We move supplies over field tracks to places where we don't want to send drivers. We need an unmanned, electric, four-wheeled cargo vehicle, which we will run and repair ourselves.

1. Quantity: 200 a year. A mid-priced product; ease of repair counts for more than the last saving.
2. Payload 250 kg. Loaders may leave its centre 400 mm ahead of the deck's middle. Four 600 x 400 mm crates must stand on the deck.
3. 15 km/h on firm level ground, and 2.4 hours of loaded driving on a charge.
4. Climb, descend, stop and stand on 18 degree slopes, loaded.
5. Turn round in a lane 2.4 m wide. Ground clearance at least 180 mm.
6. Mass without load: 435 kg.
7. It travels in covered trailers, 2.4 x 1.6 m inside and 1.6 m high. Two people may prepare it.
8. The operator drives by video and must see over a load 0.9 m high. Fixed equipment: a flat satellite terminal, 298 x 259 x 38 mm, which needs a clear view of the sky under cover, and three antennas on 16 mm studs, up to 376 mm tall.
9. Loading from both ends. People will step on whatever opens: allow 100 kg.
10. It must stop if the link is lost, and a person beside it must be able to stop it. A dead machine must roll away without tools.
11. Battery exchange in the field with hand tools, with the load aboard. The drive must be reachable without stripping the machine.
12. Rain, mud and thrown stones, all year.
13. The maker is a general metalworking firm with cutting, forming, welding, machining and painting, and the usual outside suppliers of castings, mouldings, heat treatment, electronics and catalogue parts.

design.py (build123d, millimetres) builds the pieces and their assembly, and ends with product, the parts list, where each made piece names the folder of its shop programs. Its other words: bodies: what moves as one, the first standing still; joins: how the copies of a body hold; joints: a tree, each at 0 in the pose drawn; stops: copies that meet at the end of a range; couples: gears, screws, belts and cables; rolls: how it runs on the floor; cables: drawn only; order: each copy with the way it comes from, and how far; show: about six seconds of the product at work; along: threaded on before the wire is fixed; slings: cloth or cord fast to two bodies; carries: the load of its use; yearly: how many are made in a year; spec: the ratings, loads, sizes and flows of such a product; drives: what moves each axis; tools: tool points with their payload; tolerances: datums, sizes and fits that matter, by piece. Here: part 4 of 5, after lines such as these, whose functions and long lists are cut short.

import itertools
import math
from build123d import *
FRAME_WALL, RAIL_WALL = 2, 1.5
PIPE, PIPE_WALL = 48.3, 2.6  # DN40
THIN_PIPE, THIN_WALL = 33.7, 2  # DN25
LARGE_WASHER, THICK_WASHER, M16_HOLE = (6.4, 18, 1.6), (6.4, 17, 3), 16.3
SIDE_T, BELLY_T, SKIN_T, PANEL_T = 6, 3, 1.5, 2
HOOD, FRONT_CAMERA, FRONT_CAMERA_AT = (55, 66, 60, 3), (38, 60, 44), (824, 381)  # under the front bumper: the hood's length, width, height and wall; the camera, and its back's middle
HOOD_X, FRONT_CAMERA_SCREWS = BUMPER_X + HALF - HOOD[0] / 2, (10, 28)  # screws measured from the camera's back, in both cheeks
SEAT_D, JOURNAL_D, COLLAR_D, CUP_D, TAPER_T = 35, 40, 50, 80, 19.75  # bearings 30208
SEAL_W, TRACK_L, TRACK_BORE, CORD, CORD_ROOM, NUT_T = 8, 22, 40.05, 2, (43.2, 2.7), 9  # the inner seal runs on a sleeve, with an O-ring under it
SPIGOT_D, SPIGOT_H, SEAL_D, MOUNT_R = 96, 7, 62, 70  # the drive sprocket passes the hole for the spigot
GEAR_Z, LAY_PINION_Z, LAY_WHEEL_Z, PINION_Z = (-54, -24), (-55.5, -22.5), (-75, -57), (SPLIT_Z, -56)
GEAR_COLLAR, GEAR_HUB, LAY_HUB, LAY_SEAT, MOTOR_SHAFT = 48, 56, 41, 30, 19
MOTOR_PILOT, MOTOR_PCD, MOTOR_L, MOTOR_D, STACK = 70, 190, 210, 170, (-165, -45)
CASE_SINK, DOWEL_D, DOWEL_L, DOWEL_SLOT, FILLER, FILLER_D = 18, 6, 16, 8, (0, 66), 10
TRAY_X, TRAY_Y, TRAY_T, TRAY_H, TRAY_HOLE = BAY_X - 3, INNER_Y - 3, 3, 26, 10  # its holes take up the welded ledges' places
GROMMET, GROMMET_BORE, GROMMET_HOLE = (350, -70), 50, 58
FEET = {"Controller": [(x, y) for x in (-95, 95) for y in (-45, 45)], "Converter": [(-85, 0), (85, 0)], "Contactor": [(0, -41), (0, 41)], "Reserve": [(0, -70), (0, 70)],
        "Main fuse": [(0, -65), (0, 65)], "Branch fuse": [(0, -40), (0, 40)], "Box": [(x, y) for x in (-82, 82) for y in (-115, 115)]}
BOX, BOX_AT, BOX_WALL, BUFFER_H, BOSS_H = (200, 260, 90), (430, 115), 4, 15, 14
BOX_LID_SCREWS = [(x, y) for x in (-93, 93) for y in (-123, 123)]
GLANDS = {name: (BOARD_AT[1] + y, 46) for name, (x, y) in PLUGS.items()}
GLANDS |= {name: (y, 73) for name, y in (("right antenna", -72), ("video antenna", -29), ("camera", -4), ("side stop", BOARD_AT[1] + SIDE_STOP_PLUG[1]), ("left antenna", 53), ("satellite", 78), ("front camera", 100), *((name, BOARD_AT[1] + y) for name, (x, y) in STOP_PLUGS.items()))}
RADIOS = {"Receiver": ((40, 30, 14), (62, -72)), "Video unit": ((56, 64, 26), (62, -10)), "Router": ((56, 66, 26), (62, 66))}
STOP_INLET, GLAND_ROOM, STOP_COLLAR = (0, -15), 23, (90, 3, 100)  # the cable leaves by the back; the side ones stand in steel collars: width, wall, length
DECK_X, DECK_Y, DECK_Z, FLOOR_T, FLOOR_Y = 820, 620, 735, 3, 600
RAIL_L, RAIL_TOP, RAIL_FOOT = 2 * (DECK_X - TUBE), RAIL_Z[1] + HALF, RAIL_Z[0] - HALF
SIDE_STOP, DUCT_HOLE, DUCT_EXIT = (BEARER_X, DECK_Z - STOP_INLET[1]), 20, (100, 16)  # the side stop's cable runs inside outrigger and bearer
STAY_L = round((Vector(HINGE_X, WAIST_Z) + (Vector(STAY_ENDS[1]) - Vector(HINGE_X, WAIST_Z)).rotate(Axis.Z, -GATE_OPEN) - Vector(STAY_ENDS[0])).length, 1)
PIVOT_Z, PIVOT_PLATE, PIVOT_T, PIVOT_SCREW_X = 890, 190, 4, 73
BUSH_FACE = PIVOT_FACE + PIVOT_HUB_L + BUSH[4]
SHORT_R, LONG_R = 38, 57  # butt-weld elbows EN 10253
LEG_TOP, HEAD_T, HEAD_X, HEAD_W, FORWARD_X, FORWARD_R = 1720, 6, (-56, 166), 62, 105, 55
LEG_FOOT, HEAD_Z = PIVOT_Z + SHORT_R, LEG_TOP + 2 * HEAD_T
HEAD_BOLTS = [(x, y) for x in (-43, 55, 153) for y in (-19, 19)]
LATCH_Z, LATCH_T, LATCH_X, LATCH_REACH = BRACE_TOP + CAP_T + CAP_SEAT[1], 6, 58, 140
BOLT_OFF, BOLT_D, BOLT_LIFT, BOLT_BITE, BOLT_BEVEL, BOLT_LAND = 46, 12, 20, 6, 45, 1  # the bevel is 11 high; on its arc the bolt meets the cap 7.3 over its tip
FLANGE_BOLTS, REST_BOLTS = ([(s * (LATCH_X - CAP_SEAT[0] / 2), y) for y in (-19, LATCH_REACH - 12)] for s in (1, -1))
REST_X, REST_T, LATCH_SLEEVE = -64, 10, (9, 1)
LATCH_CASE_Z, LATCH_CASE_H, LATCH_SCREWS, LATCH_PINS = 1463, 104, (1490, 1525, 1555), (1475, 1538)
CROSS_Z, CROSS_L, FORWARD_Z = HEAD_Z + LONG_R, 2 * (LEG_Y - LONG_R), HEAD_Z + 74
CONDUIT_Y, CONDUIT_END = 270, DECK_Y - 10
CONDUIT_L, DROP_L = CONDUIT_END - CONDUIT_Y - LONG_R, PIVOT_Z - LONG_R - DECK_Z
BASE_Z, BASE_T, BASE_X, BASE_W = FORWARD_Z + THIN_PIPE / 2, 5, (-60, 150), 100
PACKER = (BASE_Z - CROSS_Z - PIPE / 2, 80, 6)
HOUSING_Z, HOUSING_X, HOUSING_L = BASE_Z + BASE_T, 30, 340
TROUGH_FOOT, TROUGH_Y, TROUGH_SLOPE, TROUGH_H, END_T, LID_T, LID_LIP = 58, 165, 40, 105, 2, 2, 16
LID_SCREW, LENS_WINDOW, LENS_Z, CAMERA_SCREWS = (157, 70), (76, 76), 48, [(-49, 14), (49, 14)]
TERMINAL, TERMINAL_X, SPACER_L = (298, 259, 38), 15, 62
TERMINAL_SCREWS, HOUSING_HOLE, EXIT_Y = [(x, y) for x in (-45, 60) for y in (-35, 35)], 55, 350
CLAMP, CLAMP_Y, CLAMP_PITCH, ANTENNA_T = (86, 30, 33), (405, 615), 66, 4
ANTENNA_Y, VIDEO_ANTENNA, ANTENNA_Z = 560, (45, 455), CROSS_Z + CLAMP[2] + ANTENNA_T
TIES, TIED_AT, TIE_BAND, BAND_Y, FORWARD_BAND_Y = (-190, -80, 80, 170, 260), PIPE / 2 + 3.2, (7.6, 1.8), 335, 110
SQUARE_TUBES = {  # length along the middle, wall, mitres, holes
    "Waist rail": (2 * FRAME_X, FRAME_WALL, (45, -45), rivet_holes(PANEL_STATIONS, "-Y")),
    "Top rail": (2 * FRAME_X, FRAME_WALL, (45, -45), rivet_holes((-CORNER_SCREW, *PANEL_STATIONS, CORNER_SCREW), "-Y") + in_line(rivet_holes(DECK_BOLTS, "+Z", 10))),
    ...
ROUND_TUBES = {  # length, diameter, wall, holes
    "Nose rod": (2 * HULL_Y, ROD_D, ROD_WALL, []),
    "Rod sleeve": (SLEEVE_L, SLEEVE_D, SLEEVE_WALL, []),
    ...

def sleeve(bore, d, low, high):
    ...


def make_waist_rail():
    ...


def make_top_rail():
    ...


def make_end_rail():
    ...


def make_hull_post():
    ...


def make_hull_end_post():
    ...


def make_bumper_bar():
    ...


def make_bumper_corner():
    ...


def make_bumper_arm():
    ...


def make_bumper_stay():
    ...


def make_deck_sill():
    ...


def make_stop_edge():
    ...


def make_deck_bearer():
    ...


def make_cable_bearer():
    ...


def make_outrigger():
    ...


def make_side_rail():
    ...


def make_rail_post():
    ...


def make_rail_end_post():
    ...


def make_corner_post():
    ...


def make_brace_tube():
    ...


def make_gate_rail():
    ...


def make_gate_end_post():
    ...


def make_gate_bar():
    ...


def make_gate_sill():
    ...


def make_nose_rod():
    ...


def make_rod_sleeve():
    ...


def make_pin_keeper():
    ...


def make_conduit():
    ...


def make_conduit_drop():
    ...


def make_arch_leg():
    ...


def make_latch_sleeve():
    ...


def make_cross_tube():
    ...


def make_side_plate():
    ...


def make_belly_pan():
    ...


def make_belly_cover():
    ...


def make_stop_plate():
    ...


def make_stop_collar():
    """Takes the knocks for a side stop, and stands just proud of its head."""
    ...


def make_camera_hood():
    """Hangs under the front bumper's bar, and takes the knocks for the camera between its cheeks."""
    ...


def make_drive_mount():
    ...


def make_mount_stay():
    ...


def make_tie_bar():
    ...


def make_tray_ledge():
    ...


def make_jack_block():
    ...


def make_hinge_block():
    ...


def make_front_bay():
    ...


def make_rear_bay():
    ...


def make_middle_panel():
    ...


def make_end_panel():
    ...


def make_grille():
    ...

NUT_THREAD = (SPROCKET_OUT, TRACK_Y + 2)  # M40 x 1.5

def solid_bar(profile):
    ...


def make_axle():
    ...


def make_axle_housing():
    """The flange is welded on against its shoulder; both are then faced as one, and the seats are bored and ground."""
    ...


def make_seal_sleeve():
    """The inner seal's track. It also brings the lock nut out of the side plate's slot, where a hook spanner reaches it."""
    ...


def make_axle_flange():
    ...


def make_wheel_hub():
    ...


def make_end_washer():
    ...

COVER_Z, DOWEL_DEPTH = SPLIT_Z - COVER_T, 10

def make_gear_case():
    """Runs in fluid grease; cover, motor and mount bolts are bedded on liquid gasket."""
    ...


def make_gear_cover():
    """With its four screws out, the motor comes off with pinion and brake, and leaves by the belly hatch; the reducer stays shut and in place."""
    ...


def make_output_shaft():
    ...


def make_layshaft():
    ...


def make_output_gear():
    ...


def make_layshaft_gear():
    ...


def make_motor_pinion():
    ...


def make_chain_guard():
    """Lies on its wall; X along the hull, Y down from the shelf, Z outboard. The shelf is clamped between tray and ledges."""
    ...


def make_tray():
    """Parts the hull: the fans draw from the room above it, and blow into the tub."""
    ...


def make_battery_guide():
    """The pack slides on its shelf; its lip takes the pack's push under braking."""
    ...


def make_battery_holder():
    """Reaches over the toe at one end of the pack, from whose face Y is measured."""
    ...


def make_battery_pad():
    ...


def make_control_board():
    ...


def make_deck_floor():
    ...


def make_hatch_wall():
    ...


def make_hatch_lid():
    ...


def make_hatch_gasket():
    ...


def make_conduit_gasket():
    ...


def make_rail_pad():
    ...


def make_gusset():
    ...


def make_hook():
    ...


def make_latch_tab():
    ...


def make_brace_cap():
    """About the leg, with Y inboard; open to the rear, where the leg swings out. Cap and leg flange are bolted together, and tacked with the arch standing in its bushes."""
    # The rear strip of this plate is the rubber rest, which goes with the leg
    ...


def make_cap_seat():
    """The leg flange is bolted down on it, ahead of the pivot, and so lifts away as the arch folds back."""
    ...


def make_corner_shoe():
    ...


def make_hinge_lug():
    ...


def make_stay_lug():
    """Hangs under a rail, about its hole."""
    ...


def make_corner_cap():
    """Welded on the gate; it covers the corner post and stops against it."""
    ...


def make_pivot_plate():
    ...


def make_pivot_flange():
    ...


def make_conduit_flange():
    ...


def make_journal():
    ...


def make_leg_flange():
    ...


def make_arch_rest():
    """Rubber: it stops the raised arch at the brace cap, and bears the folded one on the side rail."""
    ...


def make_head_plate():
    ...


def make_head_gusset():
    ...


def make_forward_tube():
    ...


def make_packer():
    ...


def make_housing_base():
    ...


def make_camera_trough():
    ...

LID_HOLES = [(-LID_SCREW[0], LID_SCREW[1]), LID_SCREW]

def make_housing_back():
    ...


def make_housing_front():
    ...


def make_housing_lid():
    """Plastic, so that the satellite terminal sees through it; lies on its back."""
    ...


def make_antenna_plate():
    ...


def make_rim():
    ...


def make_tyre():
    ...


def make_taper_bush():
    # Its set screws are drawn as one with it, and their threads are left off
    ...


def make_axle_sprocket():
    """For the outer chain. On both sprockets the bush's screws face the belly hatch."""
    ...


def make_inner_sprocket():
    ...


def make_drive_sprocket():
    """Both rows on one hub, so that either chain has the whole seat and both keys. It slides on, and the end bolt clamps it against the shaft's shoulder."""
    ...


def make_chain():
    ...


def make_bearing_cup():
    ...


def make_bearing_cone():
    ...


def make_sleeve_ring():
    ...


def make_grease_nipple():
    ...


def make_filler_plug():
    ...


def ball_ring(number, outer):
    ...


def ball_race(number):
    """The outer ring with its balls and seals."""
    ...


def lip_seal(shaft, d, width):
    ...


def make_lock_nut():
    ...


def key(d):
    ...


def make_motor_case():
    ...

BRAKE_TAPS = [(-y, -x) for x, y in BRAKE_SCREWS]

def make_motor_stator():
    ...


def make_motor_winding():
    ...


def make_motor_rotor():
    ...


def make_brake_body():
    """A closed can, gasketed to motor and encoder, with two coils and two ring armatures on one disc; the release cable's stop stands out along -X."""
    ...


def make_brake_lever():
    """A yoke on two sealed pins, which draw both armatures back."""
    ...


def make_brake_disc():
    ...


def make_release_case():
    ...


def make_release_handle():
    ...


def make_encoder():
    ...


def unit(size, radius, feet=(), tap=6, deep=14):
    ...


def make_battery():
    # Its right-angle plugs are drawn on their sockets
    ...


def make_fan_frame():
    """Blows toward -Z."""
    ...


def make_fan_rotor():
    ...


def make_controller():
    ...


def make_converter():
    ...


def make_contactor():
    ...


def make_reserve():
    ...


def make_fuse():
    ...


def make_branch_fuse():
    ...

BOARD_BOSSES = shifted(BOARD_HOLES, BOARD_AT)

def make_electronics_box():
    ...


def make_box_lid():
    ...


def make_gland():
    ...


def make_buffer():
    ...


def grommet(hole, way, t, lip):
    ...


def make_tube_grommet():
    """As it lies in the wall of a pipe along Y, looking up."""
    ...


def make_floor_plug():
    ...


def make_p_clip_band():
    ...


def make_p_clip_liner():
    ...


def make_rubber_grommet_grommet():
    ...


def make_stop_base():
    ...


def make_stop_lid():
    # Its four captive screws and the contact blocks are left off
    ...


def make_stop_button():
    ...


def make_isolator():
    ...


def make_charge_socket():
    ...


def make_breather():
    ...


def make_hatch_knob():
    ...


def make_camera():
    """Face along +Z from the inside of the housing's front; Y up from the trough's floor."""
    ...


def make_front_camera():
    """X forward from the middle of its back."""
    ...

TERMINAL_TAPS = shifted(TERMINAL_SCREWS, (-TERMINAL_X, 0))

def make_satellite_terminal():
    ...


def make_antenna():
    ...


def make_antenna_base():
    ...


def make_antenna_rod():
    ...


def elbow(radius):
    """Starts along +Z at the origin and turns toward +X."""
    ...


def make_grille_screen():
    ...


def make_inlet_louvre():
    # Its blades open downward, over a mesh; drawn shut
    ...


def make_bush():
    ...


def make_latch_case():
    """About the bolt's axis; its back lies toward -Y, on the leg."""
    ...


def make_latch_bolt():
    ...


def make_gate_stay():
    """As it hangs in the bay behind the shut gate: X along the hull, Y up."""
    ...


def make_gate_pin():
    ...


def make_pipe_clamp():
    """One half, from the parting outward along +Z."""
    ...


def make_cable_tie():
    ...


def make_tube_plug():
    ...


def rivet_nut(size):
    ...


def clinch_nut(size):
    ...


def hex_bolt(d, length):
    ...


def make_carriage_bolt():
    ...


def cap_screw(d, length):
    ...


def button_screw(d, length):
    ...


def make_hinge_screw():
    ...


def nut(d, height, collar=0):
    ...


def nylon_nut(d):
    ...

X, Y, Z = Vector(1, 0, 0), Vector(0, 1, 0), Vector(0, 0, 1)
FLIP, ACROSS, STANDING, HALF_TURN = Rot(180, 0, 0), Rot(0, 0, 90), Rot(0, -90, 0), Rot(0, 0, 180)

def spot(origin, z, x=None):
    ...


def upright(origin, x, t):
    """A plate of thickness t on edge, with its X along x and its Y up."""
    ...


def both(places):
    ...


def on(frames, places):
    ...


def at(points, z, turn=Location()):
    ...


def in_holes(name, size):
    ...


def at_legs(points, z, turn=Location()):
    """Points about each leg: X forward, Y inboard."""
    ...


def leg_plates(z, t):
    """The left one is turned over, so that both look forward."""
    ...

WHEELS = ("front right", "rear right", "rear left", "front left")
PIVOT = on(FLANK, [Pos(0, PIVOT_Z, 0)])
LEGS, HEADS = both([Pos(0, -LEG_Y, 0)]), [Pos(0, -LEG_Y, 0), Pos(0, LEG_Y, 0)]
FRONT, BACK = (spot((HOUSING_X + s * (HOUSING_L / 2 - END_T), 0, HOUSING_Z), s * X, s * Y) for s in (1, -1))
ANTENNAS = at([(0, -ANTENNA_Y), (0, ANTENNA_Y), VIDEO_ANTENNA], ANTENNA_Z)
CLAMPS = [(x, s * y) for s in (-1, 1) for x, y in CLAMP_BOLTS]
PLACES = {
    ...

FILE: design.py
    "Conduit flange": on(PIVOT, [Pos(0, 0, DECK_Y) * FLIP]),
    "Conduit": both([Pos(0, CONDUIT_L / 2 - CONDUIT_END, PIVOT_Z) * ACROSS]),
    "Conduit elbow": both([spot((0, -CONDUIT_Y, PIVOT_Z - LONG_R), Z, -Y)]),
    "Conduit drop": both([Pos(0, -CONDUIT_Y, DECK_Z + DROP_L / 2) * STANDING]),
    "Conduit band": both([spot((0, -BAND_Y, PIVOT_Z), -Y, X)]),
    "Journal": on(PIVOT, [Pos(0, 0, BUSH_FACE)]),
    "Leg elbow": on(LEGS, [spot((0, 0, LEG_FOOT), -Z, Y)]),
    "Arch leg": on(LEGS, [Pos(0, 0, (LEG_TOP + LEG_FOOT) / 2) * STANDING]),
    "Leg flange": leg_plates(LATCH_Z, LATCH_T),
    "Flange bolt": at_legs(FLANGE_BOLTS, LATCH_Z + LATCH_T),
    "Arch rest": leg_plates(LATCH_Z - REST_T, REST_T),
    "Rest bolt": at_legs(REST_BOLTS, LATCH_Z + LATCH_T),
    "Rest washer": at_legs(REST_BOLTS, LATCH_Z - REST_T, FLIP),
    "Flange nut": at_legs(REST_BOLTS, LATCH_Z - REST_T - 1.6, FLIP),
    "Latch sleeve": on(LEGS, [Pos(0, 0, z) * ACROSS for z in LATCH_SCREWS]),
    "Latch case": on(LEGS, [Pos(0, BOLT_OFF, LATCH_CASE_Z)]),
    "Latch bolt": at_legs([(0, BOLT_OFF)], LATCH_CASE_Z),
    "Latch screw": on(LEGS, [spot((0, -PIPE / 2, z), -Y) for z in LATCH_SCREWS]),
    "Head plate": on(HEADS, [Pos(0, 0, LEG_TOP)]) + on(HEADS, [Pos(0, 0, LEG_TOP + HEAD_T)]),
    "Head gusset": on(HEADS, [upright((PIPE / 2, 0, LEG_TOP), X, HEAD_T)]),
    "Head bolt": on(HEADS, at(HEAD_BOLTS, HEAD_Z)),
    "Head nut": on(HEADS, at(HEAD_BOLTS, LEG_TOP, FLIP)),
    "Top elbow": on(LEGS, [spot((0, 0, HEAD_Z), Z, Y)]),
    "Cross tube": [Pos(0, 0, CROSS_Z) * ACROSS],
    "Forward tube": [Pos(FORWARD_X, 0, HEAD_Z)],
    "Forward band": [spot((FORWARD_X, FORWARD_BAND_Y, FORWARD_Z), Y, X)],
    "Packer": [upright((0, 0, BASE_Z - PACKER[0] / 2), Y, PACKER[2]) * ACROSS],
    "Housing base": [Pos(0, 0, BASE_Z)],
    "Camera trough": [Pos(HOUSING_X, 0, HOUSING_Z)],
    "Housing front": [FRONT],
    "Housing back": [BACK],
    "Camera": [FRONT],
    "Camera screw": on([FRONT], at(CAMERA_SCREWS, END_T)),
    "Terminal spacer": at(TERMINAL_SCREWS, HOUSING_Z + SKIN_T),
    "Satellite terminal": [Pos(TERMINAL_X, 0, HOUSING_Z + SKIN_T + SPACER_L)],
    "Terminal screw": at(TERMINAL_SCREWS, BASE_Z, FLIP),
    "Housing lid": [Pos(HOUSING_X, 0, HOUSING_Z + TROUGH_H + LID_T) * FLIP],
    "Lid screw": on([FRONT, BACK], at(LID_HOLES, END_T + LID_T)),
    "Lid nut": on([FRONT, BACK], at(LID_HOLES, 0, FLIP)),
    "Pipe clamp": [p for turn in (Location(), FLIP) for p in at([(0, s * y) for s in (-1, 1) for y in CLAMP_Y], CROSS_Z, turn)],
    "Antenna plate": [Pos(0, 0, ANTENNA_Z) * FLIP, Pos(0, 0, ANTENNA_Z - ANTENNA_T)],
    "Clamp screw": at(CLAMPS, ANTENNA_Z),
    "Clamp washer": at(CLAMPS, CROSS_Z - CLAMP[2], FLIP),
    "Clamp nut": at(CLAMPS, CROSS_Z - CLAMP[2] - LARGE_WASHER[2], FLIP),
    "Tube grommet": at([(0, -ANTENNA_Y), (0, ANTENNA_Y)], CROSS_Z) + at([(0, -EXIT_Y), (0, EXIT_Y)], CROSS_Z, Rot(0, 90, 0)),
    "Housing grommet": [Pos(HOUSING_HOLE, 0, HOUSING_Z + SKIN_T)],
    "Antenna": ANTENNAS[:2],
    "Video antenna base": ANTENNAS[2:],
    "Video antenna rod": ANTENNAS[2:],
    "Antenna nut": on(ANTENNAS, [Pos(0, 0, -ANTENNA_T) * FLIP]),
    "Cable tie": [spot((0, y, CROSS_Z), Y, X) for y in TIES],
}
PLACES["Hull rivet nut"] = [p for name in ("Waist rail", "Top rail", "Hull post", "Hull end post") for p in in_holes(name, 6)]
PLACES["Deck rivet nut"] = [p for name in ("Deck sill", "Outrigger", "Side rail", "Rail end post", "Corner post") for p in in_holes(name, 6)]
PLACES["Gate rivet nut"] = PLACES["Gate screw"] = in_holes("Gate end post", 6)
PLACES["Post screw"] = in_holes("Rail end post", 6)
PLACES["Large rivet nut"] = in_holes("Top rail", 10)

SHAPES = {}


def copies(name, shape):
    SHAPES[name] = shape
    return [place * shape for place in PLACES[name]]


if __name__ == "__main__":
    button_12, button_16, button_4, nut_4, long_cap = button_screw(6, 12), button_screw(6, 16), button_screw(4, 12), nylon_nut(4), cap_screw(6, 80)
    bolt_8, nut_8, key_10, clinch, plug, post, gusset, hook = hex_bolt(8, 25), nylon_nut(8), key(SEAT_D), clinch_nut(6), make_tube_plug(), make_rail_post(), make_gusset(), make_hook()
    large_washer, thick_washer = (sleeve(bore_d, d, 0, t) for bore_d, d, t in (LARGE_WASHER, THICK_WASHER))
    gland, nut_16, nut_6, rivet_nut_6, stay_lug = make_gland(), nut(16, 5), nylon_nut(6), rivet_nut(6), make_stay_lug()
    assembly = Compound(children=[
        *copies("Belly pan", make_belly_pan()),  # Belly pan
        *copies("Belly nut", clinch),  # Belly nut
        *copies("Belly cover", make_belly_cover()),  # Belly cover
        *copies("Belly screw", button_12),  # Belly screw
        *copies("Side plate", make_side_plate()),  # Side plate
        *copies("Tie bar", make_tie_bar()),  # Tie bar
        *copies("Drive mount", make_drive_mount()),  # Drive mount
        *copies("Mount stay", make_mount_stay()),  # Mount stay
        *copies("Rod sleeve", make_rod_sleeve()),  # Rod sleeve
        *copies("Nose rod", make_nose_rod()),  # Nose rod
        *copies("Jack block", make_jack_block()),  # Jack block
        *copies("Tray ledge", make_tray_ledge()),  # Tray ledge
        *copies("Waist rail", make_waist_rail()),  # Waist rail
        *copies("Top rail", make_top_rail()),  # Top rail
        *copies("End rail", make_end_rail()),  # End rail
        *copies("Hull post", make_hull_post()),  # Hull post
        *copies("Hull end post", make_hull_end_post()),  # Hull end post
        *copies("Front bay", make_front_bay()),  # Front bay
        *copies("Rear bay", make_rear_bay()),  # Rear bay
        *copies("Bumper arm", make_bumper_arm()),  # Bumper arm
        *copies("Bumper corner", make_bumper_corner()),  # Bumper corner
        *copies("Bumper bar", make_bumper_bar()),  # Bumper bar
        *copies("Bumper stay", make_bumper_stay()),  # Bumper stay
        *copies("Camera hood", make_camera_hood()),  # Camera hood
        *copies("Hinge block", make_hinge_block()),  # Hinge block
        *copies("Middle panel", make_middle_panel()),  # Middle panel
        *copies("End panel", make_end_panel()),  # End panel
        *copies("Panel screw", button_16),  # Panel screw
        *copies("Grille screen", make_grille_screen()),  # Grille screen
        *copies("Grille", make_grille()),  # Grille
        *copies("Grille screw", button_12),  # Grille screw
        *copies("Axle housing", make_axle_housing()),  # Axle housing
        *copies("Axle flange", make_axle_flange()),  # Axle flange
        *copies("Axle bearing cup", make_bearing_cup()),  # Axle bearing cup
        *copies("Axle bearing cone", make_bearing_cone()),  # Axle bearing cone
        *copies("Axle seal", lip_seal(COLLAR_D, CUP_D, SEAL_W)),  # Axle seal
        *copies("Grease nipple", make_grease_nipple()),  # Grease nipple
        *copies("Axle", make_axle()),  # Axle
        *copies("Axle lock nut", make_lock_nut()),  # Axle lock nut
        *copies("Seal sleeve", make_seal_sleeve()),  # Seal sleeve
        *copies("Sleeve O-ring", make_sleeve_ring()),  # Sleeve O-ring
        *copies("Hub key", key(JOURNAL_D)),  # Hub key
        *copies("Axle key", key_10),  # Axle key
        *copies("Sprocket key", key_10),  # Sprocket key
        *copies("Wheel hub", make_wheel_hub()),  # Wheel hub
        *copies("End washer", make_end_washer()),  # End washer
        *copies("End bolt", hex_bolt(12, 30)),  # End bolt
        *copies("Housing bolt", make_carriage_bolt()),  # Housing bolt
        *copies("Housing washer", sleeve(13, 24, 0, 2.5)),  # Housing washer
        *copies("Housing nut", nylon_nut(12)),  # Housing nut
        *copies("Jack screw", hex_bolt(10, 90)),  # Jack screw
        *copies("Jack nut", nut(10, 8.4)),  # Jack nut
        *copies("Axle sprocket", make_axle_sprocket()),  # Axle sprocket
        *copies("Inner sprocket", make_inner_sprocket()),  # Inner sprocket
        *copies("Taper bush", make_taper_bush()),  # Taper bush
        *copies("Drive sprocket", make_drive_sprocket()),  # Drive sprocket
        *copies("Chain", make_chain()),  # Chain
        *copies("Rim", make_rim()),  # Rim
        *copies("Tyre", make_tyre()),  # Tyre
        *copies("Wheel bolt", hex_bolt(12, 20)),  # Wheel bolt
        *copies("Gear case", make_gear_case()),  # Gear case
        *copies("Gear cover", make_gear_cover()),  # Gear cover
        *copies("Output seal", lip_seal(JOURNAL_D, SEAL_D, SPIGOT_H)),  # Output seal
        *copies("Output bearing outer", ball_race("6208")),  # Output bearing outer
        *copies("Output bearing inner", ball_ring("6208", False)),  # Output bearing inner
        *copies("Tail bearing outer", ball_race("6206")),  # Tail bearing outer
        *copies("Tail bearing inner", ball_ring("6206", False)),  # Tail bearing inner
        *copies("Layshaft bearing outer", ball_race("6205")),  # Layshaft bearing outer
        *copies("Layshaft bearing inner", ball_ring("6205", False)),  # Layshaft bearing inner
        *copies("Output shaft", make_output_shaft()),  # Output shaft
        *copies("Output gear", make_output_gear()),  # Output gear
        *copies("Gear key", key_10),  # Gear key
        *copies("Layshaft", make_layshaft()),  # Layshaft
        *copies("Layshaft gear", make_layshaft_gear()),  # Layshaft gear
        *copies("Layshaft key", key(LAY_SEAT)),  # Layshaft key
        *copies("Dowel", solid_bar([(5, 0), (DOWEL_D, 0.8), (DOWEL_D, DOWEL_L - 0.8), (5, DOWEL_L)])),  # Dowel
        *copies("Case screw", cap_screw(6, 70)),  # Case screw
        *copies("Mount bolt", hex_bolt(10, 25)),  # Mount bolt
        *copies("Filler plug", make_filler_plug()),  # Filler plug
        *copies("Motor case", make_motor_case()),  # Motor case
        *copies("Motor stator", make_motor_stator()),  # Motor stator
        *copies("Motor winding", make_motor_winding()),  # Motor winding
        *copies("Motor front bearing", sleeve(25.06, 52, 0, 15)),  # Motor front bearing
        *copies("Motor rear bearing", sleeve(20.06, 47, 0, 14)),  # Motor rear bearing
        *copies("Motor rotor", make_motor_rotor()),  # Motor rotor
        *copies("Motor screw", cap_screw(8, 25)),  # Motor screw
        *copies("Motor pinion", make_motor_pinion()),  # Motor pinion
        *copies("Pinion washer", sleeve(9, 28, 0, 3)),  # Pinion washer
        *copies("Pinion screw", cap_screw(8, 20)),  # Pinion screw
        *copies("Brake body", make_brake_body()),  # Brake body
        *copies("Brake lever", make_brake_lever()),  # Brake lever
        *copies("Brake disc", make_brake_disc()),  # Brake disc
        *copies("Encoder", make_encoder()),  # Encoder
        *copies("Brake screw", cap_screw(6, 90)),  # Brake screw
        *copies("Release case", make_release_case()),  # Release case
        *copies("Release handle", make_release_handle()),  # Release handle
        *copies("Release nut", nut_16),  # Release nut
        *copies("Chain guard", make_chain_guard()),  # Chain guard
        *copies("Tray", make_tray()),  # Tray
        *copies("Tray washer", thick_washer),  # Tray washer
        *copies("Tray screw", button_16),  # Tray screw
        *copies("Unit screw", button_16),  # Unit screw
        *copies("Buffer screw", button_12),  # Buffer screw
        *copies("Grommet", grommet(GROMMET_HOLE, GROMMET_BORE, TRAY_T, 3)),  # Grommet
        *copies("Tray nut", clinch),  # Tray nut

        *copies("Fan frame", make_fan_frame()),  # Fan frame
        *copies("Fan rotor", make_fan_rotor()),  # Fan rotor
        *copies("Fan nut", clinch_nut(4)),  # Fan nut
        *copies("Fan screw", cap_screw(4, 45)),  # Fan screw
        *copies("Battery guide", make_battery_guide()),  # Battery guide
        *copies("Guide screw", button_12),  # Guide screw
        *copies("Battery pad", make_battery_pad()),  # Battery pad
        *copies("Battery", make_battery()),  # Battery
        *copies("Battery holder", make_battery_holder()),  # Battery holder
        *copies("Holder screw", button_12),  # Holder screw
        *copies("Loom clip", make_p_clip_band()),  # Loom clip
        *copies("Clip liner", make_p_clip_liner()),  # Clip liner
        *copies("Clip screw", button_16),  # Clip screw
        *copies("Motor controller", make_controller()),  # Motor controller
        *copies("Converter", make_converter()),  # Converter
        *copies("Contactor", make_contactor()),  # Contactor
        *copies("Main fuse", make_fuse()),  # Main fuse
        *copies("Branch fuse", make_branch_fuse()),  # Branch fuse
        *copies("Fuse screw", button_16),  # Fuse screw
        *copies("Fuse nut", nut_6),  # Fuse nut
        *copies("Reserve", make_reserve()),  # Reserve
        *copies("Buffer", make_buffer()),  # Buffer
        *copies("Electronics box", make_electronics_box()),  # Electronics box
        *copies("Box lid", make_box_lid()),  # Box lid
        *copies("Box screw", button_4),  # Box screw
        *copies("Gland", gland),  # Gland
        *copies("Control board", make_control_board()),  # Control board
        *copies("Board screw", cap_screw(3, 8)),  # Board screw
        *copies("Receiver", unit(RADIOS["Receiver"][0], 3)),  # Receiver
        *copies("Video unit", unit(RADIOS["Video unit"][0], 3)),  # Video unit
        *copies("Router", unit(RADIOS["Router"][0], 3)),  # Router
        *copies("Stop plate", make_stop_plate()),  # Stop plate
        *copies("Stop collar", make_stop_collar()),  # Stop collar
        *copies("Stop base", make_stop_base()),  # Stop base
        *copies("Stop lid", make_stop_lid()),  # Stop lid
        *copies("Stop button", make_stop_button()),  # Stop button
        *copies("Stop screw", button_screw(4, 8)),  # Stop screw
        *copies("Stop gland", gland),  # Stop gland
        *copies("Wall gland", gland),  # Wall gland
        *copies("Gland nut", nut_16),  # Gland nut
        *copies("Isolator", make_isolator()),  # Isolator
        *copies("Isolator screw", button_4),  # Isolator screw
        *copies("Isolator nut", nut_4),  # Isolator nut
        *copies("Inlet louvre", make_inlet_louvre()),  # Inlet louvre
        *copies("Louvre screw", button_4),  # Louvre screw
        *copies("Louvre nut", nut_4),  # Louvre nut
        *copies("Charge socket", make_charge_socket()),  # Charge socket
        *copies("Panel nut", nut(22, 6)),  # Panel nut
        *copies("Deck sill", make_deck_sill()),  # Deck sill
        *copies("Deck bearer", make_deck_bearer()),  # Deck bearer
        *copies("Cable bearer", make_cable_bearer()),  # Cable bearer
        *copies("Bearer grommet", grommet(DUCT_EXIT[1], 10, FRAME_WALL, 2)),  # Bearer grommet
        *copies("Outrigger", make_outrigger()),  # Outrigger
        *copies("Stop edge", make_stop_edge()),  # Stop edge
        *copies("Deck bolt", cap_screw(10, 20)),  # Deck bolt
        *copies("Rail pad", make_rail_pad()),  # Rail pad
        *copies("Side rail", make_side_rail()),  # Side rail
        *copies("Rail post", post),  # Rail post
        *copies("Rail end post", make_rail_end_post()),  # Rail end post
        *copies("Post screw", button_12),  # Post screw
        *copies("Corner post", make_corner_post()),  # Corner post
        *copies("Corner shoe", make_corner_shoe()),  # Corner shoe
        *copies("Shoe screw", button_16),  # Shoe screw
        *copies("Pin keeper", make_pin_keeper()),  # Pin keeper
        *copies("Rail gusset", gusset),  # Rail gusset
        *copies("Rail hook", hook),  # Rail hook
        *copies("Latch tab", make_latch_tab()),  # Latch tab
        *copies("Brace tube", make_brace_tube()),  # Brace tube
        *copies("Brace cap", make_brace_cap()),  # Brace cap
        *copies("Cap seat", make_cap_seat()),  # Cap seat
        *copies("Cap nut", nut(8, 6.8)),  # Cap nut
        *copies("Tube plug", plug),  # Tube plug
        *copies("Deck floor", make_deck_floor()),  # Deck floor
        *copies("Floor washer", thick_washer),  # Floor washer
        *copies("Floor screw", button_screw(6, 20)),  # Floor screw
        *copies("Floor plug", make_floor_plug()),  # Floor plug
        *copies("Conduit gasket", make_conduit_gasket()),  # Conduit gasket
        *copies("Hatch wall", make_hatch_wall()),  # Hatch wall
        *copies("Hatch nut", clinch),  # Hatch nut
        *copies("Hatch screw", button_12),  # Hatch screw
        *copies("Hatch lid", make_hatch_lid()),  # Hatch lid
        *copies("Hatch gasket", make_hatch_gasket()),  # Hatch gasket
        *copies("Breather", make_breather()),  # Breather
        *copies("Hatch knob", make_hatch_knob()),  # Hatch knob
        *copies("Knob screw", button_12),  # Knob screw
        *copies("Gate rail", make_gate_rail()),  # Gate rail
        *copies("Gate post", post),  # Gate post
        *copies("Gate end post", make_gate_end_post()),  # Gate end post
        *copies("Gate screw", button_12),  # Gate screw
        *copies("Gate bar", make_gate_bar()),  # Gate bar
        *copies("Gate sill", make_gate_sill()),  # Gate sill
        *copies("Sill plug", plug),  # Sill plug
        *copies("Gate gusset", gusset),  # Gate gusset
        *copies("Gate hook", hook),  # Gate hook
        *copies("Corner cap", make_corner_cap()),  # Corner cap
        *copies("Hinge lug", make_hinge_lug()),  # Hinge lug
        *copies("Hinge screw", make_hinge_screw()),  # Hinge screw
        *copies("Stay lug", stay_lug),  # Stay lug
        *copies("Gate lug", stay_lug),  # Gate lug
        *copies("Gate stay", make_gate_stay()),  # Gate stay
        *copies("Gate pin", make_gate_pin()),  # Gate pin
        *copies("Pivot plate", make_pivot_plate()),  # Pivot plate
        *copies("Plate screw", button_16),  # Plate screw
        *copies("Pivot flange", make_pivot_flange()),  # Pivot flange
        *copies("Pivot screw", button_16),  # Pivot screw
        *copies("Pivot bush", make_bush()),  # Pivot bush
        *copies("Conduit flange", make_conduit_flange()),  # Conduit flange
        *copies("Conduit", make_conduit()),  # Conduit
        *copies("Conduit elbow", elbow(LONG_R)),  # Conduit elbow
        *copies("Conduit drop", make_conduit_drop()),  # Conduit drop
        *copies("Conduit band", sleeve(PIPE, PIPE + 2 * TIE_BAND[1], 0, TIE_BAND[0])),  # Conduit band
        *copies("Journal", make_journal()),  # Journal
        *copies("Leg elbow", elbow(SHORT_R)),  # Leg elbow
        *copies("Arch leg", make_arch_leg()),  # Arch leg
        *copies("Leg flange", make_leg_flange()),  # Leg flange
        *copies("Arch rest", make_arch_rest()),  # Arch rest
        *copies("Rest bolt", hex_bolt(8, 30)),  # Rest bolt
        *copies("Rest washer", sleeve(8.4, 16, 0, 1.6)),  # Rest washer
        *copies("Latch sleeve", make_latch_sleeve()),  # Latch sleeve
        *copies("Flange bolt", bolt_8),  # Flange bolt
        *copies("Flange nut", nut_8),  # Flange nut
        *copies("Latch case", make_latch_case()),  # Latch case
        *copies("Latch bolt", make_latch_bolt()),  # Latch bolt
        *copies("Latch screw", button_screw(6, 60)),  # Latch screw
        *copies("Head plate", make_head_plate()),  # Head plate
        *copies("Head gusset", make_head_gusset()),  # Head gusset
        *copies("Head bolt", bolt_8),  # Head bolt
        *copies("Head nut", nut_8),  # Head nut
        *copies("Top elbow", elbow(LONG_R)),  # Top elbow
        *copies("Cross tube", make_cross_tube()),  # Cross tube
        *copies("Forward tube", make_forward_tube()),  # Forward tube
        *copies("Forward band", sleeve(THIN_PIPE, THIN_PIPE + 2 * TIE_BAND[1], 0, TIE_BAND[0])),  # Forward band
        *copies("Packer", make_packer()),  # Packer
        *copies("Housing base", make_housing_base()),  # Housing base
        *copies("Camera trough", make_camera_trough()),  # Camera trough
        *copies("Housing front", make_housing_front()),  # Housing front
        *copies("Housing back", make_housing_back()),  # Housing back
        *copies("Camera", make_camera()),  # Camera
        *copies("Camera screw", button_screw(4, 10)),  # Camera screw
        *copies("Front camera", make_front_camera()),  # Front camera
        *copies("Front camera screw", button_screw(4, 10)),  # Front camera screw
        *copies("Terminal spacer", sleeve(6.4, 12, 0, SPACER_L)),  # Terminal spacer
        *copies("Satellite terminal", make_satellite_terminal()),  # Satellite terminal
        *copies("Terminal screw", long_cap),  # Terminal screw
        *copies("Housing lid", make_housing_lid()),  # Housing lid
        *copies("Lid screw", button_4),  # Lid screw
        *copies("Lid nut", nut_4),  # Lid nut
        *copies("Pipe clamp", make_pipe_clamp()),  # Pipe clamp
        *copies("Antenna plate", make_antenna_plate()),  # Antenna plate
        *copies("Clamp screw", long_cap),  # Clamp screw
        *copies("Clamp washer", large_washer),  # Clamp washer
        *copies("Clamp nut", nut_6),  # Clamp nut
        *copies("Antenna", make_antenna()),  # Antenna
        *copies("Video antenna base", make_antenna_base()),  # Video antenna base
        *copies("Video antenna rod", make_antenna_rod()),  # Video antenna rod
        *copies("Antenna nut", nut_16),  # Antenna nut
        *copies("Cable tie", make_cable_tie()),  # Cable tie
        *copies("Tube grommet", make_tube_grommet()),  # Tube grommet
        *copies("Housing grommet", make_rubber_grommet_grommet()),  # Housing grommet
        *copies("Hull rivet nut", rivet_nut_6),  # Hull rivet nut
        *copies("Deck rivet nut", rivet_nut_6),  # Deck rivet nut
        *copies("Gate rivet nut", rivet_nut_6),  # Gate rivet nut
        *copies("Large rivet nut", rivet_nut(10)),  # Large rivet nut
    ])


# ---- The product

OLIVE, BLACK = "#454b33 paint", "black paint"
STEEL, SHEET, ALLOY, GEAR_STEEL, SHAFT_STEEL = "mild steel S235", "steel DC01", "aluminium 5052-H32", "case-hardening steel 16MnCr5", "alloy steel 42CrMo4"


def made(material, finish, *names):
    return {name: {"folder": name.lower().replace(" ", "_"), "material": material, "finish": finish} for name in names}


def bought(what, *names, **more):
    return {name: {"bought": what, **more} for name in names}


def tapped(points, d, low, high, pitch=None):
    pitch = pitch or {3: 0.5, 4: 0.7, 6: 1, 8: 1.25, 10: 1.5, 12: 1.75}[d]
    return [{"male": False, "d": d, "pitch": pitch, "from": [x, y, low], "to": [x, y, high]} for x, y in points]


def stud(d, pitch, low, high):
    return [{"male": True, "d": d, "pitch": pitch, "from": [0, 0, low], "to": [0, 0, high]}]


AXIS = [(0, 0)]
WHEEL_NAME = "wheel 6.5J x 15, pressed steel, with lug tyre 26 x 8.00-15"
MOTOR_NAME = "brushless traction motor 48 V 5 kW 3000 rpm, 16 N m rated in an air stream, 40 N m peak, IP67, square flange, with Hall sensors and thermistor"
BRAKE_NAME = "sealed two-stage spring-applied brake 32 N m (first stage 20, second 12), coils 24 V 30 W and 15 W, IP67, bore 20, 150 x 72, with hand release lever and release switch"
RELEASE_NAME = "control cable with turn-to-lock T-handle, 20 mm travel, M16 x 1 mounting"
FAN_NAME = "fan 120 x 120 x 38, 48 V 12 W, 200 m3/h, IP68"
STOP_NAME = "emergency stop station 68 x 68, 40 mm head, twist release, 2 NC 10 A, guard ring, M16 entry in the back, IP67"
TAPER_NAME = "taper roller bearing 30208, 40 x 80 x 19.75"
LATCH_NAME = "spring bolt latch 12 mm, bevelled, 20 mm throw, with hold-back"
VIDEO_NAME = "video antenna 1.3 GHz, N socket"
CLIP_NAME = "pipe clip DIN 3016-1, 25 x 15, rubber-lined steel, M6, screw 23.5 from the middle"
RING = {"material": "bearing steel 100Cr6", "finish": "ground steel"}
PAINTED = {"material": "steel", "finish": OLIVE}

PIECES = {
    **made(STEEL, OLIVE, *SQUARE_TUBES, *ROUND_TUBES, "Belly pan", "Rear bay", "Tie bar", "Drive mount", "Mount stay", "Tray ledge", "Jack block", "Hinge block", "Grille", "Rail pad", "Latch tab", "Brace cap",
           "Hinge lug", "Corner cap", "Pivot plate", "Pivot flange", "Conduit flange", "Journal", "Leg flange", "Cap seat", "Head plate", "Head gusset", "Forward tube", "Packer", "Housing base",
           "Battery holder", "Housing front", "Housing back", "Belly cover", "Stop plate", "Stop collar", "Corner shoe", "Stay lug", "Camera hood"),
    **{name: {"folder": folder, "material": STEEL, "finish": OLIVE} for folder, names in (("rail_post", ["Gate post"]), ("gusset", ["Rail gusset", "Gate gusset"]), ("hook", ["Rail hook", "Gate hook"]), ("stay_lug", ["Gate lug"])) for name in names},
    **made(SHEET, OLIVE, "Front bay", "Camera trough"),
    **made("structural steel S355", OLIVE, "Side plate", "Axle housing", "Axle flange", "End washer"),
    **made("steel C45", OLIVE, "Wheel hub"),
    **made(SHAFT_STEEL, "blackened steel", "Axle", "Output shaft", "Seal sleeve"),  # from bar that comes quenched and tempered
    **made(GEAR_STEEL, "steel", "Layshaft", "Layshaft gear", "Output gear", "Motor pinion"),
    **made("aluminium 6061-T6", "aluminium", "Gear case", "Gear cover"),
    **made(ALLOY, "aluminium", "Tray", "Chain guard", "Battery guide"),
    **made(ALLOY, OLIVE, "Middle panel", "End panel", "Deck floor", "Hatch wall", "Hatch lid"),
    **made(ALLOY, BLACK, "Antenna plate"),
    **made("ASA", "#454b33 plastic", "Housing lid"),
    **made("rubber EPDM", "black rubber", "Conduit gasket", "Arch rest"),
    **made("foam", "black foam", "Hatch gasket", "Battery pad"),
    **made("FR4", "green", "Control board"),

    **bought(WHEEL_NAME, "Rim", grams=7000, **PAINTED),
    **bought(WHEEL_NAME, "Tyre", grams=10000, material="rubber NR", finish="black rubber"),
    **bought(TAPER_NAME, "Axle bearing cup", grams=139, **RING),
    **bought(TAPER_NAME, "Axle bearing cone", grams=281, **RING),
    **bought("rotary shaft seal 50 x 80 x 8, type AS, nbr", "Axle seal", grams=45, material="rubber NBR", finish="black rubber"),
    **bought("rotary shaft seal 40 x 62 x 7, type AS, nbr", "Output seal", grams=26, material="rubber NBR", finish="black rubber"),
    **bought("O-ring 40 x 2, NBR 70", "Sleeve O-ring", material="rubber NBR", finish="black rubber"),
    **bought("grease nipple DIN 71412 A, M6 x 1", "Grease nipple", material="steel", finish="zinc steel", threads=stud(6, 1, -5, 0)),
    **bought("breather and filler plug M10 x 1", "Filler plug", material="brass", finish="brass", threads=stud(FILLER_D, 1, -12, 0)),
    **bought("self-locking bearing nut GUK M40 x 1.5", "Axle lock nut", material="steel", finish="zinc steel", threads=tapped(AXIS, 40, 0, NUT_T, 1.5)),
    **bought("parallel key DIN6885 A 12 x 8 x 45, steel C45", "Hub key", material="steel C45", finish="bright steel"),
    **bought("parallel key DIN6885 A 10 x 8 x 36, steel C45", "Axle key", "Sprocket key", "Gear key", material="steel C45", finish="bright steel"),
    **bought("parallel key DIN6885 A 8 x 7 x 18, steel C45", "Layshaft key", material="steel C45", finish="bright steel"),
    **bought("sprocket 12B-1, 31 teeth, hardened, for taper bush 2517 from the hub side", "Axle sprocket", material="steel C45", finish="steel"),
    **bought("sprocket 12B-1, 31 teeth, hardened, for taper bush 2517 from the tooth side", "Inner sprocket", material="steel C45", finish="steel"),
    **bought("taper bush 2517, bore 35, keyway 10, 1300 N m, with two set screws", "Taper bush", material="cast iron", finish="blackened steel"),
    **bought("twin sprocket for two chains 12B-1, 14 teeth, hardened, bore 35 H7, two keyways 10", "Drive sprocket", material="steel C45", finish="steel"),
    **bought("roller chain 12B-1, simplex, 70 pitches", "Chain", grams=1667, material="steel", finish="grey steel"),
    **bought("ball bearing 6208-2RS C3, 40 x 80 x 18", "Output bearing outer", "Output bearing inner", grams=185, **RING),
    **bought("ball bearing 6206-2RS C3, 30 x 62 x 16", "Tail bearing outer", "Tail bearing inner", grams=100, **RING),
    **bought("ball bearing 6205-2RS C3, 25 x 52 x 15", "Layshaft bearing outer", "Layshaft bearing inner", grams=65, **RING),
    **bought(MOTOR_NAME, "Motor case", grams=2950, material="aluminium", finish=BLACK, threads=tapped(BRAKE_TAPS, 6, -MOTOR_L, 13 - MOTOR_L)),
    **bought(MOTOR_NAME, "Motor stator", grams=4800, material="electrical steel", finish="grey steel"),
    **bought(MOTOR_NAME, "Motor winding", grams=1800, material="copper", finish="copper"),
    **bought(MOTOR_NAME, "Motor front bearing", "Motor rear bearing", grams=120, **RING),
    **bought(MOTOR_NAME, "Motor rotor", grams=3900, material="steel", finish="steel", threads=tapped(AXIS, 8, PINION_Z[1] - COVER_Z - 20, PINION_Z[1] - COVER_Z - 1)),
    **bought(BRAKE_NAME, "Brake body", grams=5400, material="steel", finish="zinc steel"),
    **bought(BRAKE_NAME, "Brake lever", grams=125, material="steel", finish="zinc steel"),
    **bought(RELEASE_NAME, "Release case", grams=55, material="stainless steel 304", finish="stainless steel", threads=stud(16, 1, -20, 0)),
    **bought(RELEASE_NAME, "Release handle", grams=30, material="stainless steel 304", finish="red plastic"),
    **bought(BRAKE_NAME, "Brake disc", grams=430, material="steel", finish="blackened steel"),
    **bought("magnetic shaft encoder, 12 bit, in a sealed cap, IP67", "Encoder", grams=320, material="aluminium", finish=BLACK),

    # The hull is vented and drained, not sealed, so its electrical units are. The boots over their studs are left off
    **bought("lithium-ion battery 51.8 V 120 Ah, 6200 Wh, 240 A lasting, 300 A for 30 s, IP67, with protection board, thermistors, plugs, handles and a polyethylene sole", "Battery",
             grams=48000, material="aluminium", finish="#27313d paint"),
    **bought("brushless motor controller 48 V, 120 A lasting, 300 A peak, CAN, reversing, with fan output and inputs for encoder, Hall sensors, thermistor and a switch, IP67", "Motor controller", grams=1900, material="aluminium", finish="aluminium"),
    **bought(FAN_NAME, "Fan frame", grams=180, material="PBT-GF30", finish="black plastic"),
    **bought(FAN_NAME, "Fan rotor", grams=124, material="PBT-GF30", finish="black plastic"),
    **bought("DC converter 36-72 V to 24 V 15 A, IP67", "Converter", grams=900, material="aluminium", finish="aluminium"),
    **bought("contactor 500 A, coil 24 V 2 W, with precharge, IP67", "Contactor", grams=450, material="PA6", finish="black plastic"),
    **bought("capacitor buffer module 24 V 8 A, 500 J, IP67", "Reserve", grams=650, material="aluminium", finish="aluminium"),
    **bought("slow fuse 225 A 80 V in a sealed through-wall holder, IP67", "Main fuse", grams=160, material="PA6", finish="black plastic"),
    **bought("fuse 15 A 80 V in a sealed through-wall holder, IP67", "Branch fuse", grams=60, material="PA6", finish="black plastic"),
    **bought("die-cast aluminium enclosure 260 x 200 x 94 with lid seal, IP67, supplied machined", "Electronics box", grams=1350, material="aluminium", finish="grey paint",
             threads=tapped(BOX_LID_SCREWS, 4, BOX[2] - 12, BOX[2]) + tapped(FEET["Box"], 6, 0, 11) + tapped(BOARD_BOSSES, 3, BOSS_H - 9, BOSS_H)
             + [{"male": False, "d": 16, "pitch": 1.5, "from": [-BOX[0] / 2, y, z], "to": [BOX_WALL - BOX[0] / 2, y, z]} for y, z in GLANDS.values()]),
    **bought("lid of the die-cast enclosure 260 x 200", "Box lid", grams=420, material="aluminium", finish="grey paint"),
    **bought("cable gland M16 x 1.5, nylon, for 4 to 7 mm, IP68", "Gland", "Stop gland", "Wall gland", grams=7, material="PA6", finish="black plastic", threads=stud(16, 1.5, -8, 0)),
    **bought("gland lock nut M16 x 1.5, nylon", "Gland nut", material="PA6", finish="black plastic", threads=tapped(AXIS, 16, 0, 5, 1.5)),
    **bought("rubber buffer B 20 x 15, M6", "Buffer", grams=16, material="rubber NR", finish="black rubber", threads=tapped(AXIS, 6, 0, 11) + stud(6, 1, BUFFER_H, BUFFER_H + 9)),
    **bought("rubber grommet 50 x 58, for 3 mm sheet", "Grommet", material="rubber EPDM", finish="black rubber"),
    **bought("rubber grommet for a 25 mm hole, 25 x 19, 2.5 mm panel", "Tube grommet", material="rubber EPDM", finish="black rubber"),
    **bought("rubber grommet for a 20 mm hole, 20 x 15, 1.5 mm panel", "Housing grommet", grams=1.9, material="rubber", finish="black rubber", flexible=True),
    **bought("rubber grommet for a 16 mm hole, 16 x 10, 2 mm panel", "Bearer grommet", material="rubber EPDM", finish="black rubber"),
    **bought("blind rubber grommet for a 19 mm hole, 3 mm panel", "Floor plug", material="rubber EPDM", finish="black rubber"),
    **bought(CLIP_NAME, "Loom clip", grams=16, material="zinc steel", finish="zinc steel"),
    **bought(CLIP_NAME, "Clip liner", grams=3.4, material="rubber", finish="black rubber", flexible=True),
    **bought("long-range radio-control receiver 868 MHz, 5 V 0.5 W, with antenna socket", "Receiver", grams=20, material="ABS", finish="black plastic"),
    **bought("IP video transmitter 1.3 GHz, 24 V 6 W, with Ethernet port and antenna socket", "Video unit", grams=130, material="aluminium", finish=BLACK),
    **bought("link router, 24 V 5 W, with three 24 V PoE outputs, an Ethernet port and antenna socket", "Router", grams=140, material="aluminium", finish="grey paint"),
    **bought(STOP_NAME, "Stop base", grams=71, material="PC", finish="grey plastic", threads=tapped([STOP_INLET], 16, 0, 8, 1.5)),
    **bought(STOP_NAME, "Stop lid", grams=52, material="PC", finish="yellow plastic"),
    **bought(STOP_NAME, "Stop button", grams=28, material="PA6", finish="red plastic"),
    **bought("battery isolator switch 300 A 60 V, flange 68 x 68, M10 studs, IP67", "Isolator", grams=280, material="PA6", finish="red plastic"),
    **bought("charge socket 60 V 30 A with cap, 22 mm mounting, IP67", "Charge socket", grams=60, material="PA6", finish="black plastic", threads=stud(22, 1.5, -14, 0)),
    **bought("mushroom breather vent M22", "Breather", grams=25, material="PA6", finish="black plastic", threads=stud(22, 1.5, -12, 0)),
    **bought("panel nut M22 x 1.5", "Panel nut", material="PA6", finish="black plastic", threads=tapped(AXIS, 22, 0, 6, 1.5)),
    **bought("cylindrical knob 14 x 48, M6", "Hatch knob", material="PA6", finish="black plastic", threads=tapped(AXIS, 6, 0, 14)),
    **bought("day and thermal IP camera module, 24 V PoE, 4 W", "Camera", grams=260, material="aluminium", finish=BLACK, threads=tapped(CAMERA_SCREWS, 4, -10, 0)),
    **bought("wide-angle IP camera 60 x 44 x 38, 120 x 90 degrees, 24 V PoE, 4 W, IP67, with an open-ended 2 m lead", "Front camera", grams=200, material="aluminium", finish=BLACK,
             threads=[{"male": False, "d": 4, "pitch": 0.7, "from": [x, s * FRONT_CAMERA[1] / 2, 0], "to": [x, s * (FRONT_CAMERA[1] / 2 - 9), 0]} for s in (-1, 1) for x in FRONT_CAMERA_SCREWS]),
    **bought("flat satellite terminal 298 x 259 x 38, 24 V PoE, 30 W", "Satellite terminal", grams=1100, material="PC", finish="white plastic", threads=tapped(TERMINAL_TAPS, 6, 0, 14)),
    **bought("glass-fibre rod antenna 868 MHz, 360 long, M16 stud, with a fixed 3 m coax lead and SMA plug", "Antenna", grams=220, material="glass-fibre epoxy", finish="#d8d2bd plastic", threads=stud(16, 1, -14, 0)),
    **bought(VIDEO_NAME, "Video antenna base", grams=110, material="stainless steel 304", finish="stainless steel", threads=stud(16, 1, -14, 0)),
    **bought(VIDEO_NAME, "Video antenna rod", grams=90, material="glass-fibre epoxy", finish="black plastic"),
    **bought("panel nut M16 x 1", "Antenna nut", "Release nut", material="stainless steel 304", finish="stainless steel", threads=tapped(AXIS, 16, 0, 5, 1)),

    **bought("butt-weld elbow EN 10253, 90 degrees, 48.3 x 2.6, radius 57", "Top elbow", "Conduit elbow", material=STEEL, finish=OLIVE),
    **bought("butt-weld elbow EN 10253, 90 degrees, 48.3 x 2.6, radius 38", "Leg elbow", material=STEEL, finish=OLIVE),
    **bought("woven wire mesh, aperture 1, wire 0.4, black, cut to size", "Grille screen", grams=90, material="stainless steel 304", finish=BLACK),  # keeps fingers and stones from the chains; drawn as a sheet
    **bought("louvred air vent 340 x 146 with woven wire mesh, aperture 1, IP44", "Inlet louvre", grams=260, material="aluminium", finish=BLACK),
    **bought("flanged plastic bush 40 x 44 x 30", "Pivot bush", material="acetal (POM)", finish="black plastic"),
    **bought(LATCH_NAME, "Latch case", grams=380, **PAINTED, threads=[{"male": False, "d": 6, "pitch": 1, "from": [0, PIPE / 2 - BOLT_OFF, z - LATCH_CASE_Z], "to": [0, PIPE / 2 - BOLT_OFF + 14, z - LATCH_CASE_Z]} for z in LATCH_SCREWS]),
    **bought(LATCH_NAME, "Latch bolt", grams=160, material="steel", finish="blackened steel"),
    **bought("detent pin 8 x 70 with ring, stainless", "Gate pin", grams=36, material="stainless steel 304", finish="stainless steel"),  # 63 through both posts, and room for the welded gate's width
    **bought(f"sheathed HMPE cord 5 mm, prestretched, 15 kN, spliced into two stainless forks with 8 mm pins, {STAY_L:.0f} between pins", "Gate stay", grams=130, material="HMPE cord", finish="black plastic"),
    **bought("pipe clamp half DIN 3015, 48.3, polypropylene", "Pipe clamp", grams=35, material="PP", finish="black plastic"),
    **bought("cable tie 7.6 x 300, nylon, UV black", "Cable tie", "Conduit band", "Forward band", material="PA6", finish="black plastic"),
    **bought("tube end plug for tube 30 x 30 x 1-2.5", "Tube plug", "Sill plug", material="HDPE", finish="#454b33 plastic"),
    **bought("aluminium spacer sleeve 12 x 6.4 x 62", "Terminal spacer", material="aluminium", finish="aluminium"),
    **bought("shoulder screw ISO 7379 12 x 10, M10", "Hinge screw", material="steel", finish="blackened steel", threads=stud(10, 1.5, -16, 0)),
    **bought("rivet nut M6, reduced head, steel", "Hull rivet nut", "Deck rivet nut", "Gate rivet nut", material="steel", finish="zinc steel", threads=tapped(AXIS, 6, -14, -5.6)),
    **bought("rivet nut M10, reduced head, steel", "Large rivet nut", material="steel", finish="zinc steel", threads=tapped(AXIS, 10, -19, -7.6)),
    **bought("washer ISO 7094 M8, 28 x 3", "Pinion washer", material="steel", finish="zinc steel"),
    **bought("large washer ISO7093 M6, 18 x 1.6", "Clamp washer", material="steel", finish="zinc steel"),
    **bought("thick washer DIN 7349 M6, 17 x 3", "Floor washer", "Tray washer", material="steel", finish="zinc steel"),
    **bought("carriage bolt M12 x 35, DIN 603, class 8.8", "Housing bolt", material="steel", finish="zinc steel", threads=stud(12, 1.75, -35, -9)),
    **bought("CLINCH M6", "Tray nut", "Hatch nut", "Belly nut"),
    **bought("CLINCH M4", "Fan nut"),
    **bought("ISO2338 6x16", "Dowel"),
    **bought("ISO7089 M12", "Housing washer"),
    **bought("ISO7089 M8", "Rest washer"),
    **bought("ISO7040 M12", "Housing nut"),
    **bought("ISO7040 M8", "Flange nut", "Head nut", finish=OLIVE),
    **bought("ISO7040 M6", "Clamp nut", "Fuse nut"),
    **bought("ISO10511 M4", "Lid nut", "Isolator nut", "Louvre nut"),
    **bought("ISO4032 M10", "Jack nut"),
    **bought("ISO4032 M8", "Cap nut", finish=OLIVE),
    # Screws that have no lock nut go in with medium-strength thread lock.
    **bought("ISO4017 M12x20", "Wheel bolt", finish=OLIVE),
    **bought("ISO4017 M12x30", "End bolt", finish=OLIVE),
    **bought("ISO4017 M10x90", "Jack screw"),
    **bought("ISO4017 M10x25", "Mount bolt"),
    **bought("ISO4017 M8x30", "Rest bolt", finish=OLIVE),
    **bought("ISO4017 M8x25", "Flange bolt", "Head bolt", finish=OLIVE),
    **bought("ISO4762 M10x20", "Deck bolt"),
    **bought("ISO4762 M8x25", "Motor screw"),
    **bought("ISO4762 M8x20", "Pinion screw"),
    **bought("ISO4762 M6x70", "Case screw"),
    **bought("ISO4762 M6x90", "Brake screw"),
    **bought("ISO4762 M6x80", "Terminal screw", "Clamp screw"),
    **bought("ISO4762 M4x45", "Fan screw"),
    **bought("ISO4762 M3x8", "Board screw"),
    **bought("ISO7380 M6x60", "Latch screw", finish="blackened steel"),
    **bought("ISO7380 M6x20", "Floor screw"),
    **bought("ISO7380 M6x16", "Panel screw", "Plate screw", "Pivot screw", "Unit screw", "Shoe screw", "Clip screw", "Tray screw", "Fuse screw"),
    **bought("ISO7380 M6x12", "Grille screw", "Holder screw", "Guide screw", "Belly screw", "Post screw", "Gate screw", "Buffer screw", "Hatch screw", "Knob screw"),
    **bought("ISO7380 M4x12", "Box screw", "Isolator screw", "Lid screw", "Louvre screw"),
    **bought("ISO7380 M4x10", "Camera screw", "Front camera screw"),
    **bought("ISO7380 M4x8", "Stop screw"),
}
PIECES["Axle"]["threads"] = stud(JOURNAL_D, 1.5, *NUT_THREAD)


def every(*pieces):
    return [f"{piece}-{k + 1}" for piece in pieces for k in range(len(PLACES[piece]))]


def share(k, parts, *pieces):
    """The copies of these pieces that belong to the k-th of so many like units."""
    return [name for piece in pieces for n in [len(PLACES[piece]) // parts] for name in every(piece)[k * n:k * n + n]]


def place_of(copy):
    piece, _, number = copy.rpartition("-")
    return PLACES[piece][int(number) - 1]


def meeting(kind, table):
    """Joins of one kind: each copy of a piece with the copies of the other pieces that it lies against."""
    boxes = {}
    for piece in {*table, *itertools.chain(*table.values())} & set(SHAPES):
        box = SHAPES[piece].bounding_box(optimal=False)
        for copy in every(piece):
            corners = [tuple((place_of(copy) * Pos(c)).position) for c in itertools.product(*zip(box.min, box.max))]
            boxes[copy] = [(min(side), max(side)) for side in zip(*corners)]
    overlaps = lambda a, b: sorted(min(p[1], q[1]) - max(p[0], q[0]) for p, q in zip(boxes[a], boxes[b]))
    return [[a, b, kind] for piece, others in table.items() for a in every(piece) for b in every(*others)
            if a in boxes and a != b and (a < b or b not in every(piece)) and overlaps(a, b)[0] > -0.5 and overlaps(a, b)[1] > 0.9]


WELDS = {  # MIG fillets and butts; TIG on the aluminium hatch
    "Side plate": ["Belly pan", "Mount stay", "Rod sleeve", "Tray ledge", "Jack block", "Waist rail", "Bumper arm"], "Tray ledge": ["Waist rail"], "Drive mount": ["Belly pan", "Mount stay"], "Tie bar": ["Belly pan"], "Nose rod": ["Rod sleeve"],
    "End rail": ["Waist rail", "Top rail", "Hinge block", "Stay lug"], "Hull post": ["Waist rail", "Top rail"], "Hull end post": ["Waist rail", "Top rail"], "Belly pan": ["End rail", "Bumper stay"],
    **dict.fromkeys(("Front bay", "Rear bay"), ["Waist rail", "Top rail"]),
    "Bumper corner": ["Bumper arm", "Bumper bar"], "Bumper stay": ["Bumper bar"], "Camera hood": ["Bumper bar"], "Axle housing": ["Axle flange"],
    "Deck sill": ["Deck bearer", "Cable bearer", "Outrigger"], "Stop edge": ["Outrigger", "Rail pad"], "Stop plate": ["End rail", "Stop edge", "Side rail"], "Stop collar": ["Stop edge", "Side rail"],
    "Side rail": ["Rail pad", "Rail post", "Rail end post", "Corner post", "Brace tube", "Rail gusset"], "Corner post": ["Pin keeper"],
    "Rail post": ["Rail hook", "Latch tab"], "Rail end post": ["Rail gusset", "Rail hook"], "Brace cap": ["Brace tube", "Cap seat", "Cap nut"], "Hatch wall": ["Deck floor", "Hatch wall"],
    "Gate rail": ["Gate post", "Gate end post", "Gate bar", "Gate gusset", "Corner cap", "Gate lug"], "Gate sill": ["Gate bar", "Hinge lug"], "Gate end post": ["Gate gusset"], "Gate post": ["Gate hook"],
    "Conduit": ["Conduit flange", "Conduit elbow"], "Conduit drop": ["Conduit elbow"], "Leg elbow": ["Journal", "Arch leg"], "Arch leg": ["Leg flange", "Head gusset", "Latch sleeve"],
    "Head plate": ["Arch leg", "Head gusset", "Top elbow", "Forward tube"], "Cross tube": ["Top elbow", "Packer"], "Housing base": ["Packer", "Forward tube"], "Camera trough": ["Housing front", "Housing back"],
}
PRESSED = {  # gears and wheel hubs are shrunk on
    "Axle housing": ["Axle bearing cup", "Axle seal"], "Axle": ["Axle bearing cone", "Hub key", "Axle key", "Wheel hub"],
    "Output shaft": ["Sprocket key", "Gear key", "Output bearing inner", "Tail bearing inner", "Output gear"],
    "Layshaft": ["Layshaft key", "Layshaft bearing inner", "Layshaft gear"], "Motor rotor": ["Motor pinion"], "Output seal": ["Gear case"], "Dowel": ["Gear cover"], "Pivot bush": ["Pivot flange"],
    "Tray": ["Tray nut", "Fan nut"], "Hatch nut": ["Hatch wall"], "Belly nut": ["Belly pan"], "Tube plug": ["Bumper arm", "Deck sill", "Stop edge"], "Sill plug": ["Gate sill"],
}
BAY_SEAMS = [["Front bay-1", "End rail-1", "weld"], ["Rear bay-1", "End rail-2", "weld"]]
SET = {"Hull rivet nut": ["Waist rail", "Top rail", "Hull post", "Hull end post"], "Large rivet nut": ["Top rail"], "Gate rivet nut": ["Gate end post"],
       "Deck rivet nut": ["Deck sill", "Outrigger", "Side rail", "Rail end post", "Corner post"]}
GLUED = {"Battery pad": ["Battery holder"], "Hatch gasket": ["Hatch lid"], "Conduit gasket": ["Deck floor"], "Electronics box": [*RADIOS]}
RETAINED = [[ring, f"Gear case-{k + 1}", "glue"] for k in range(2) for ring in (f"Output bearing outer-{k + 1}", f"Layshaft bearing outer-{2 * k + 1}")]  # bearing-fit compound; the cover's bearings float

GATE_PIECES = ("Gate rail", "Gate post", "Gate end post", "Gate bar", "Gate sill", "Sill plug", "Gate gusset", "Gate hook", "Corner cap", "Hinge lug", "Gate lug", "Gate rivet nut", "Gate screw")
ARCH_PIECES = ("Journal", "Leg elbow", "Arch leg", "Leg flange", "Arch rest", "Rest bolt", "Rest washer", "Flange nut", "Latch sleeve", "Latch case", "Latch screw", "Head plate", "Head gusset", "Head bolt", "Head nut", "Top elbow", "Cross tube",
               "Forward tube", "Forward band", "Packer", "Housing base", "Camera trough", "Housing front", "Housing back", "Camera", "Camera screw", "Terminal spacer", "Satellite terminal", "Terminal screw", "Housing lid", "Lid screw",
               "Lid nut", "Pipe clamp", "Antenna plate", "Clamp screw", "Clamp washer", "Clamp nut", "Antenna", "Video antenna base", "Video antenna rod", "Antenna nut", "Cable tie", "Tube grommet", "Housing grommet")
HANDS, ENDS = ("right", "left"), ("front", "rear")
SPROCKETS = [name for pair in zip(every("Axle sprocket"), every("Inner sprocket")) for name in pair]  # by wheel
BODIES = {"hull": ["Belly pan-1"], "arch": every(*ARCH_PIECES)}
JOINTS, COUPLES, STOPS, SLINGS = [], [], [], []
REST_H, UNSCREWED = LATCH_Z - REST_T - PIVOT_Z, 24 * 360
FOLD = round(math.degrees(math.acos((RAIL_TOP - PIVOT_Z) / math.hypot(REST_X, REST_H)) + math.atan(REST_X / REST_H)), 2)  # where the rests come down on the side rails


def hinge(name, point, **more):
    JOINTS.append({"name": name, "type": "hinge", "on": "hull", "moves": name, "at": list(point), "axis": [0, 1, 0], **more})

for k, wheel in enumerate(WHEELS):
    BODIES[f"{wheel} wheel"] = (share(k, 4, "Axle", "Axle bearing cone", "Seal sleeve", "Sleeve O-ring", "Axle lock nut", "Hub key", "Axle key", "Wheel hub", "Taper bush", "Rim", "Tyre", "Wheel bolt")
                                + [SPROCKETS[k], f"End washer-{k + 1}", f"End bolt-{k + 1}"])
    hinge(f"{wheel} wheel", PLACES["Rim"][k].position)
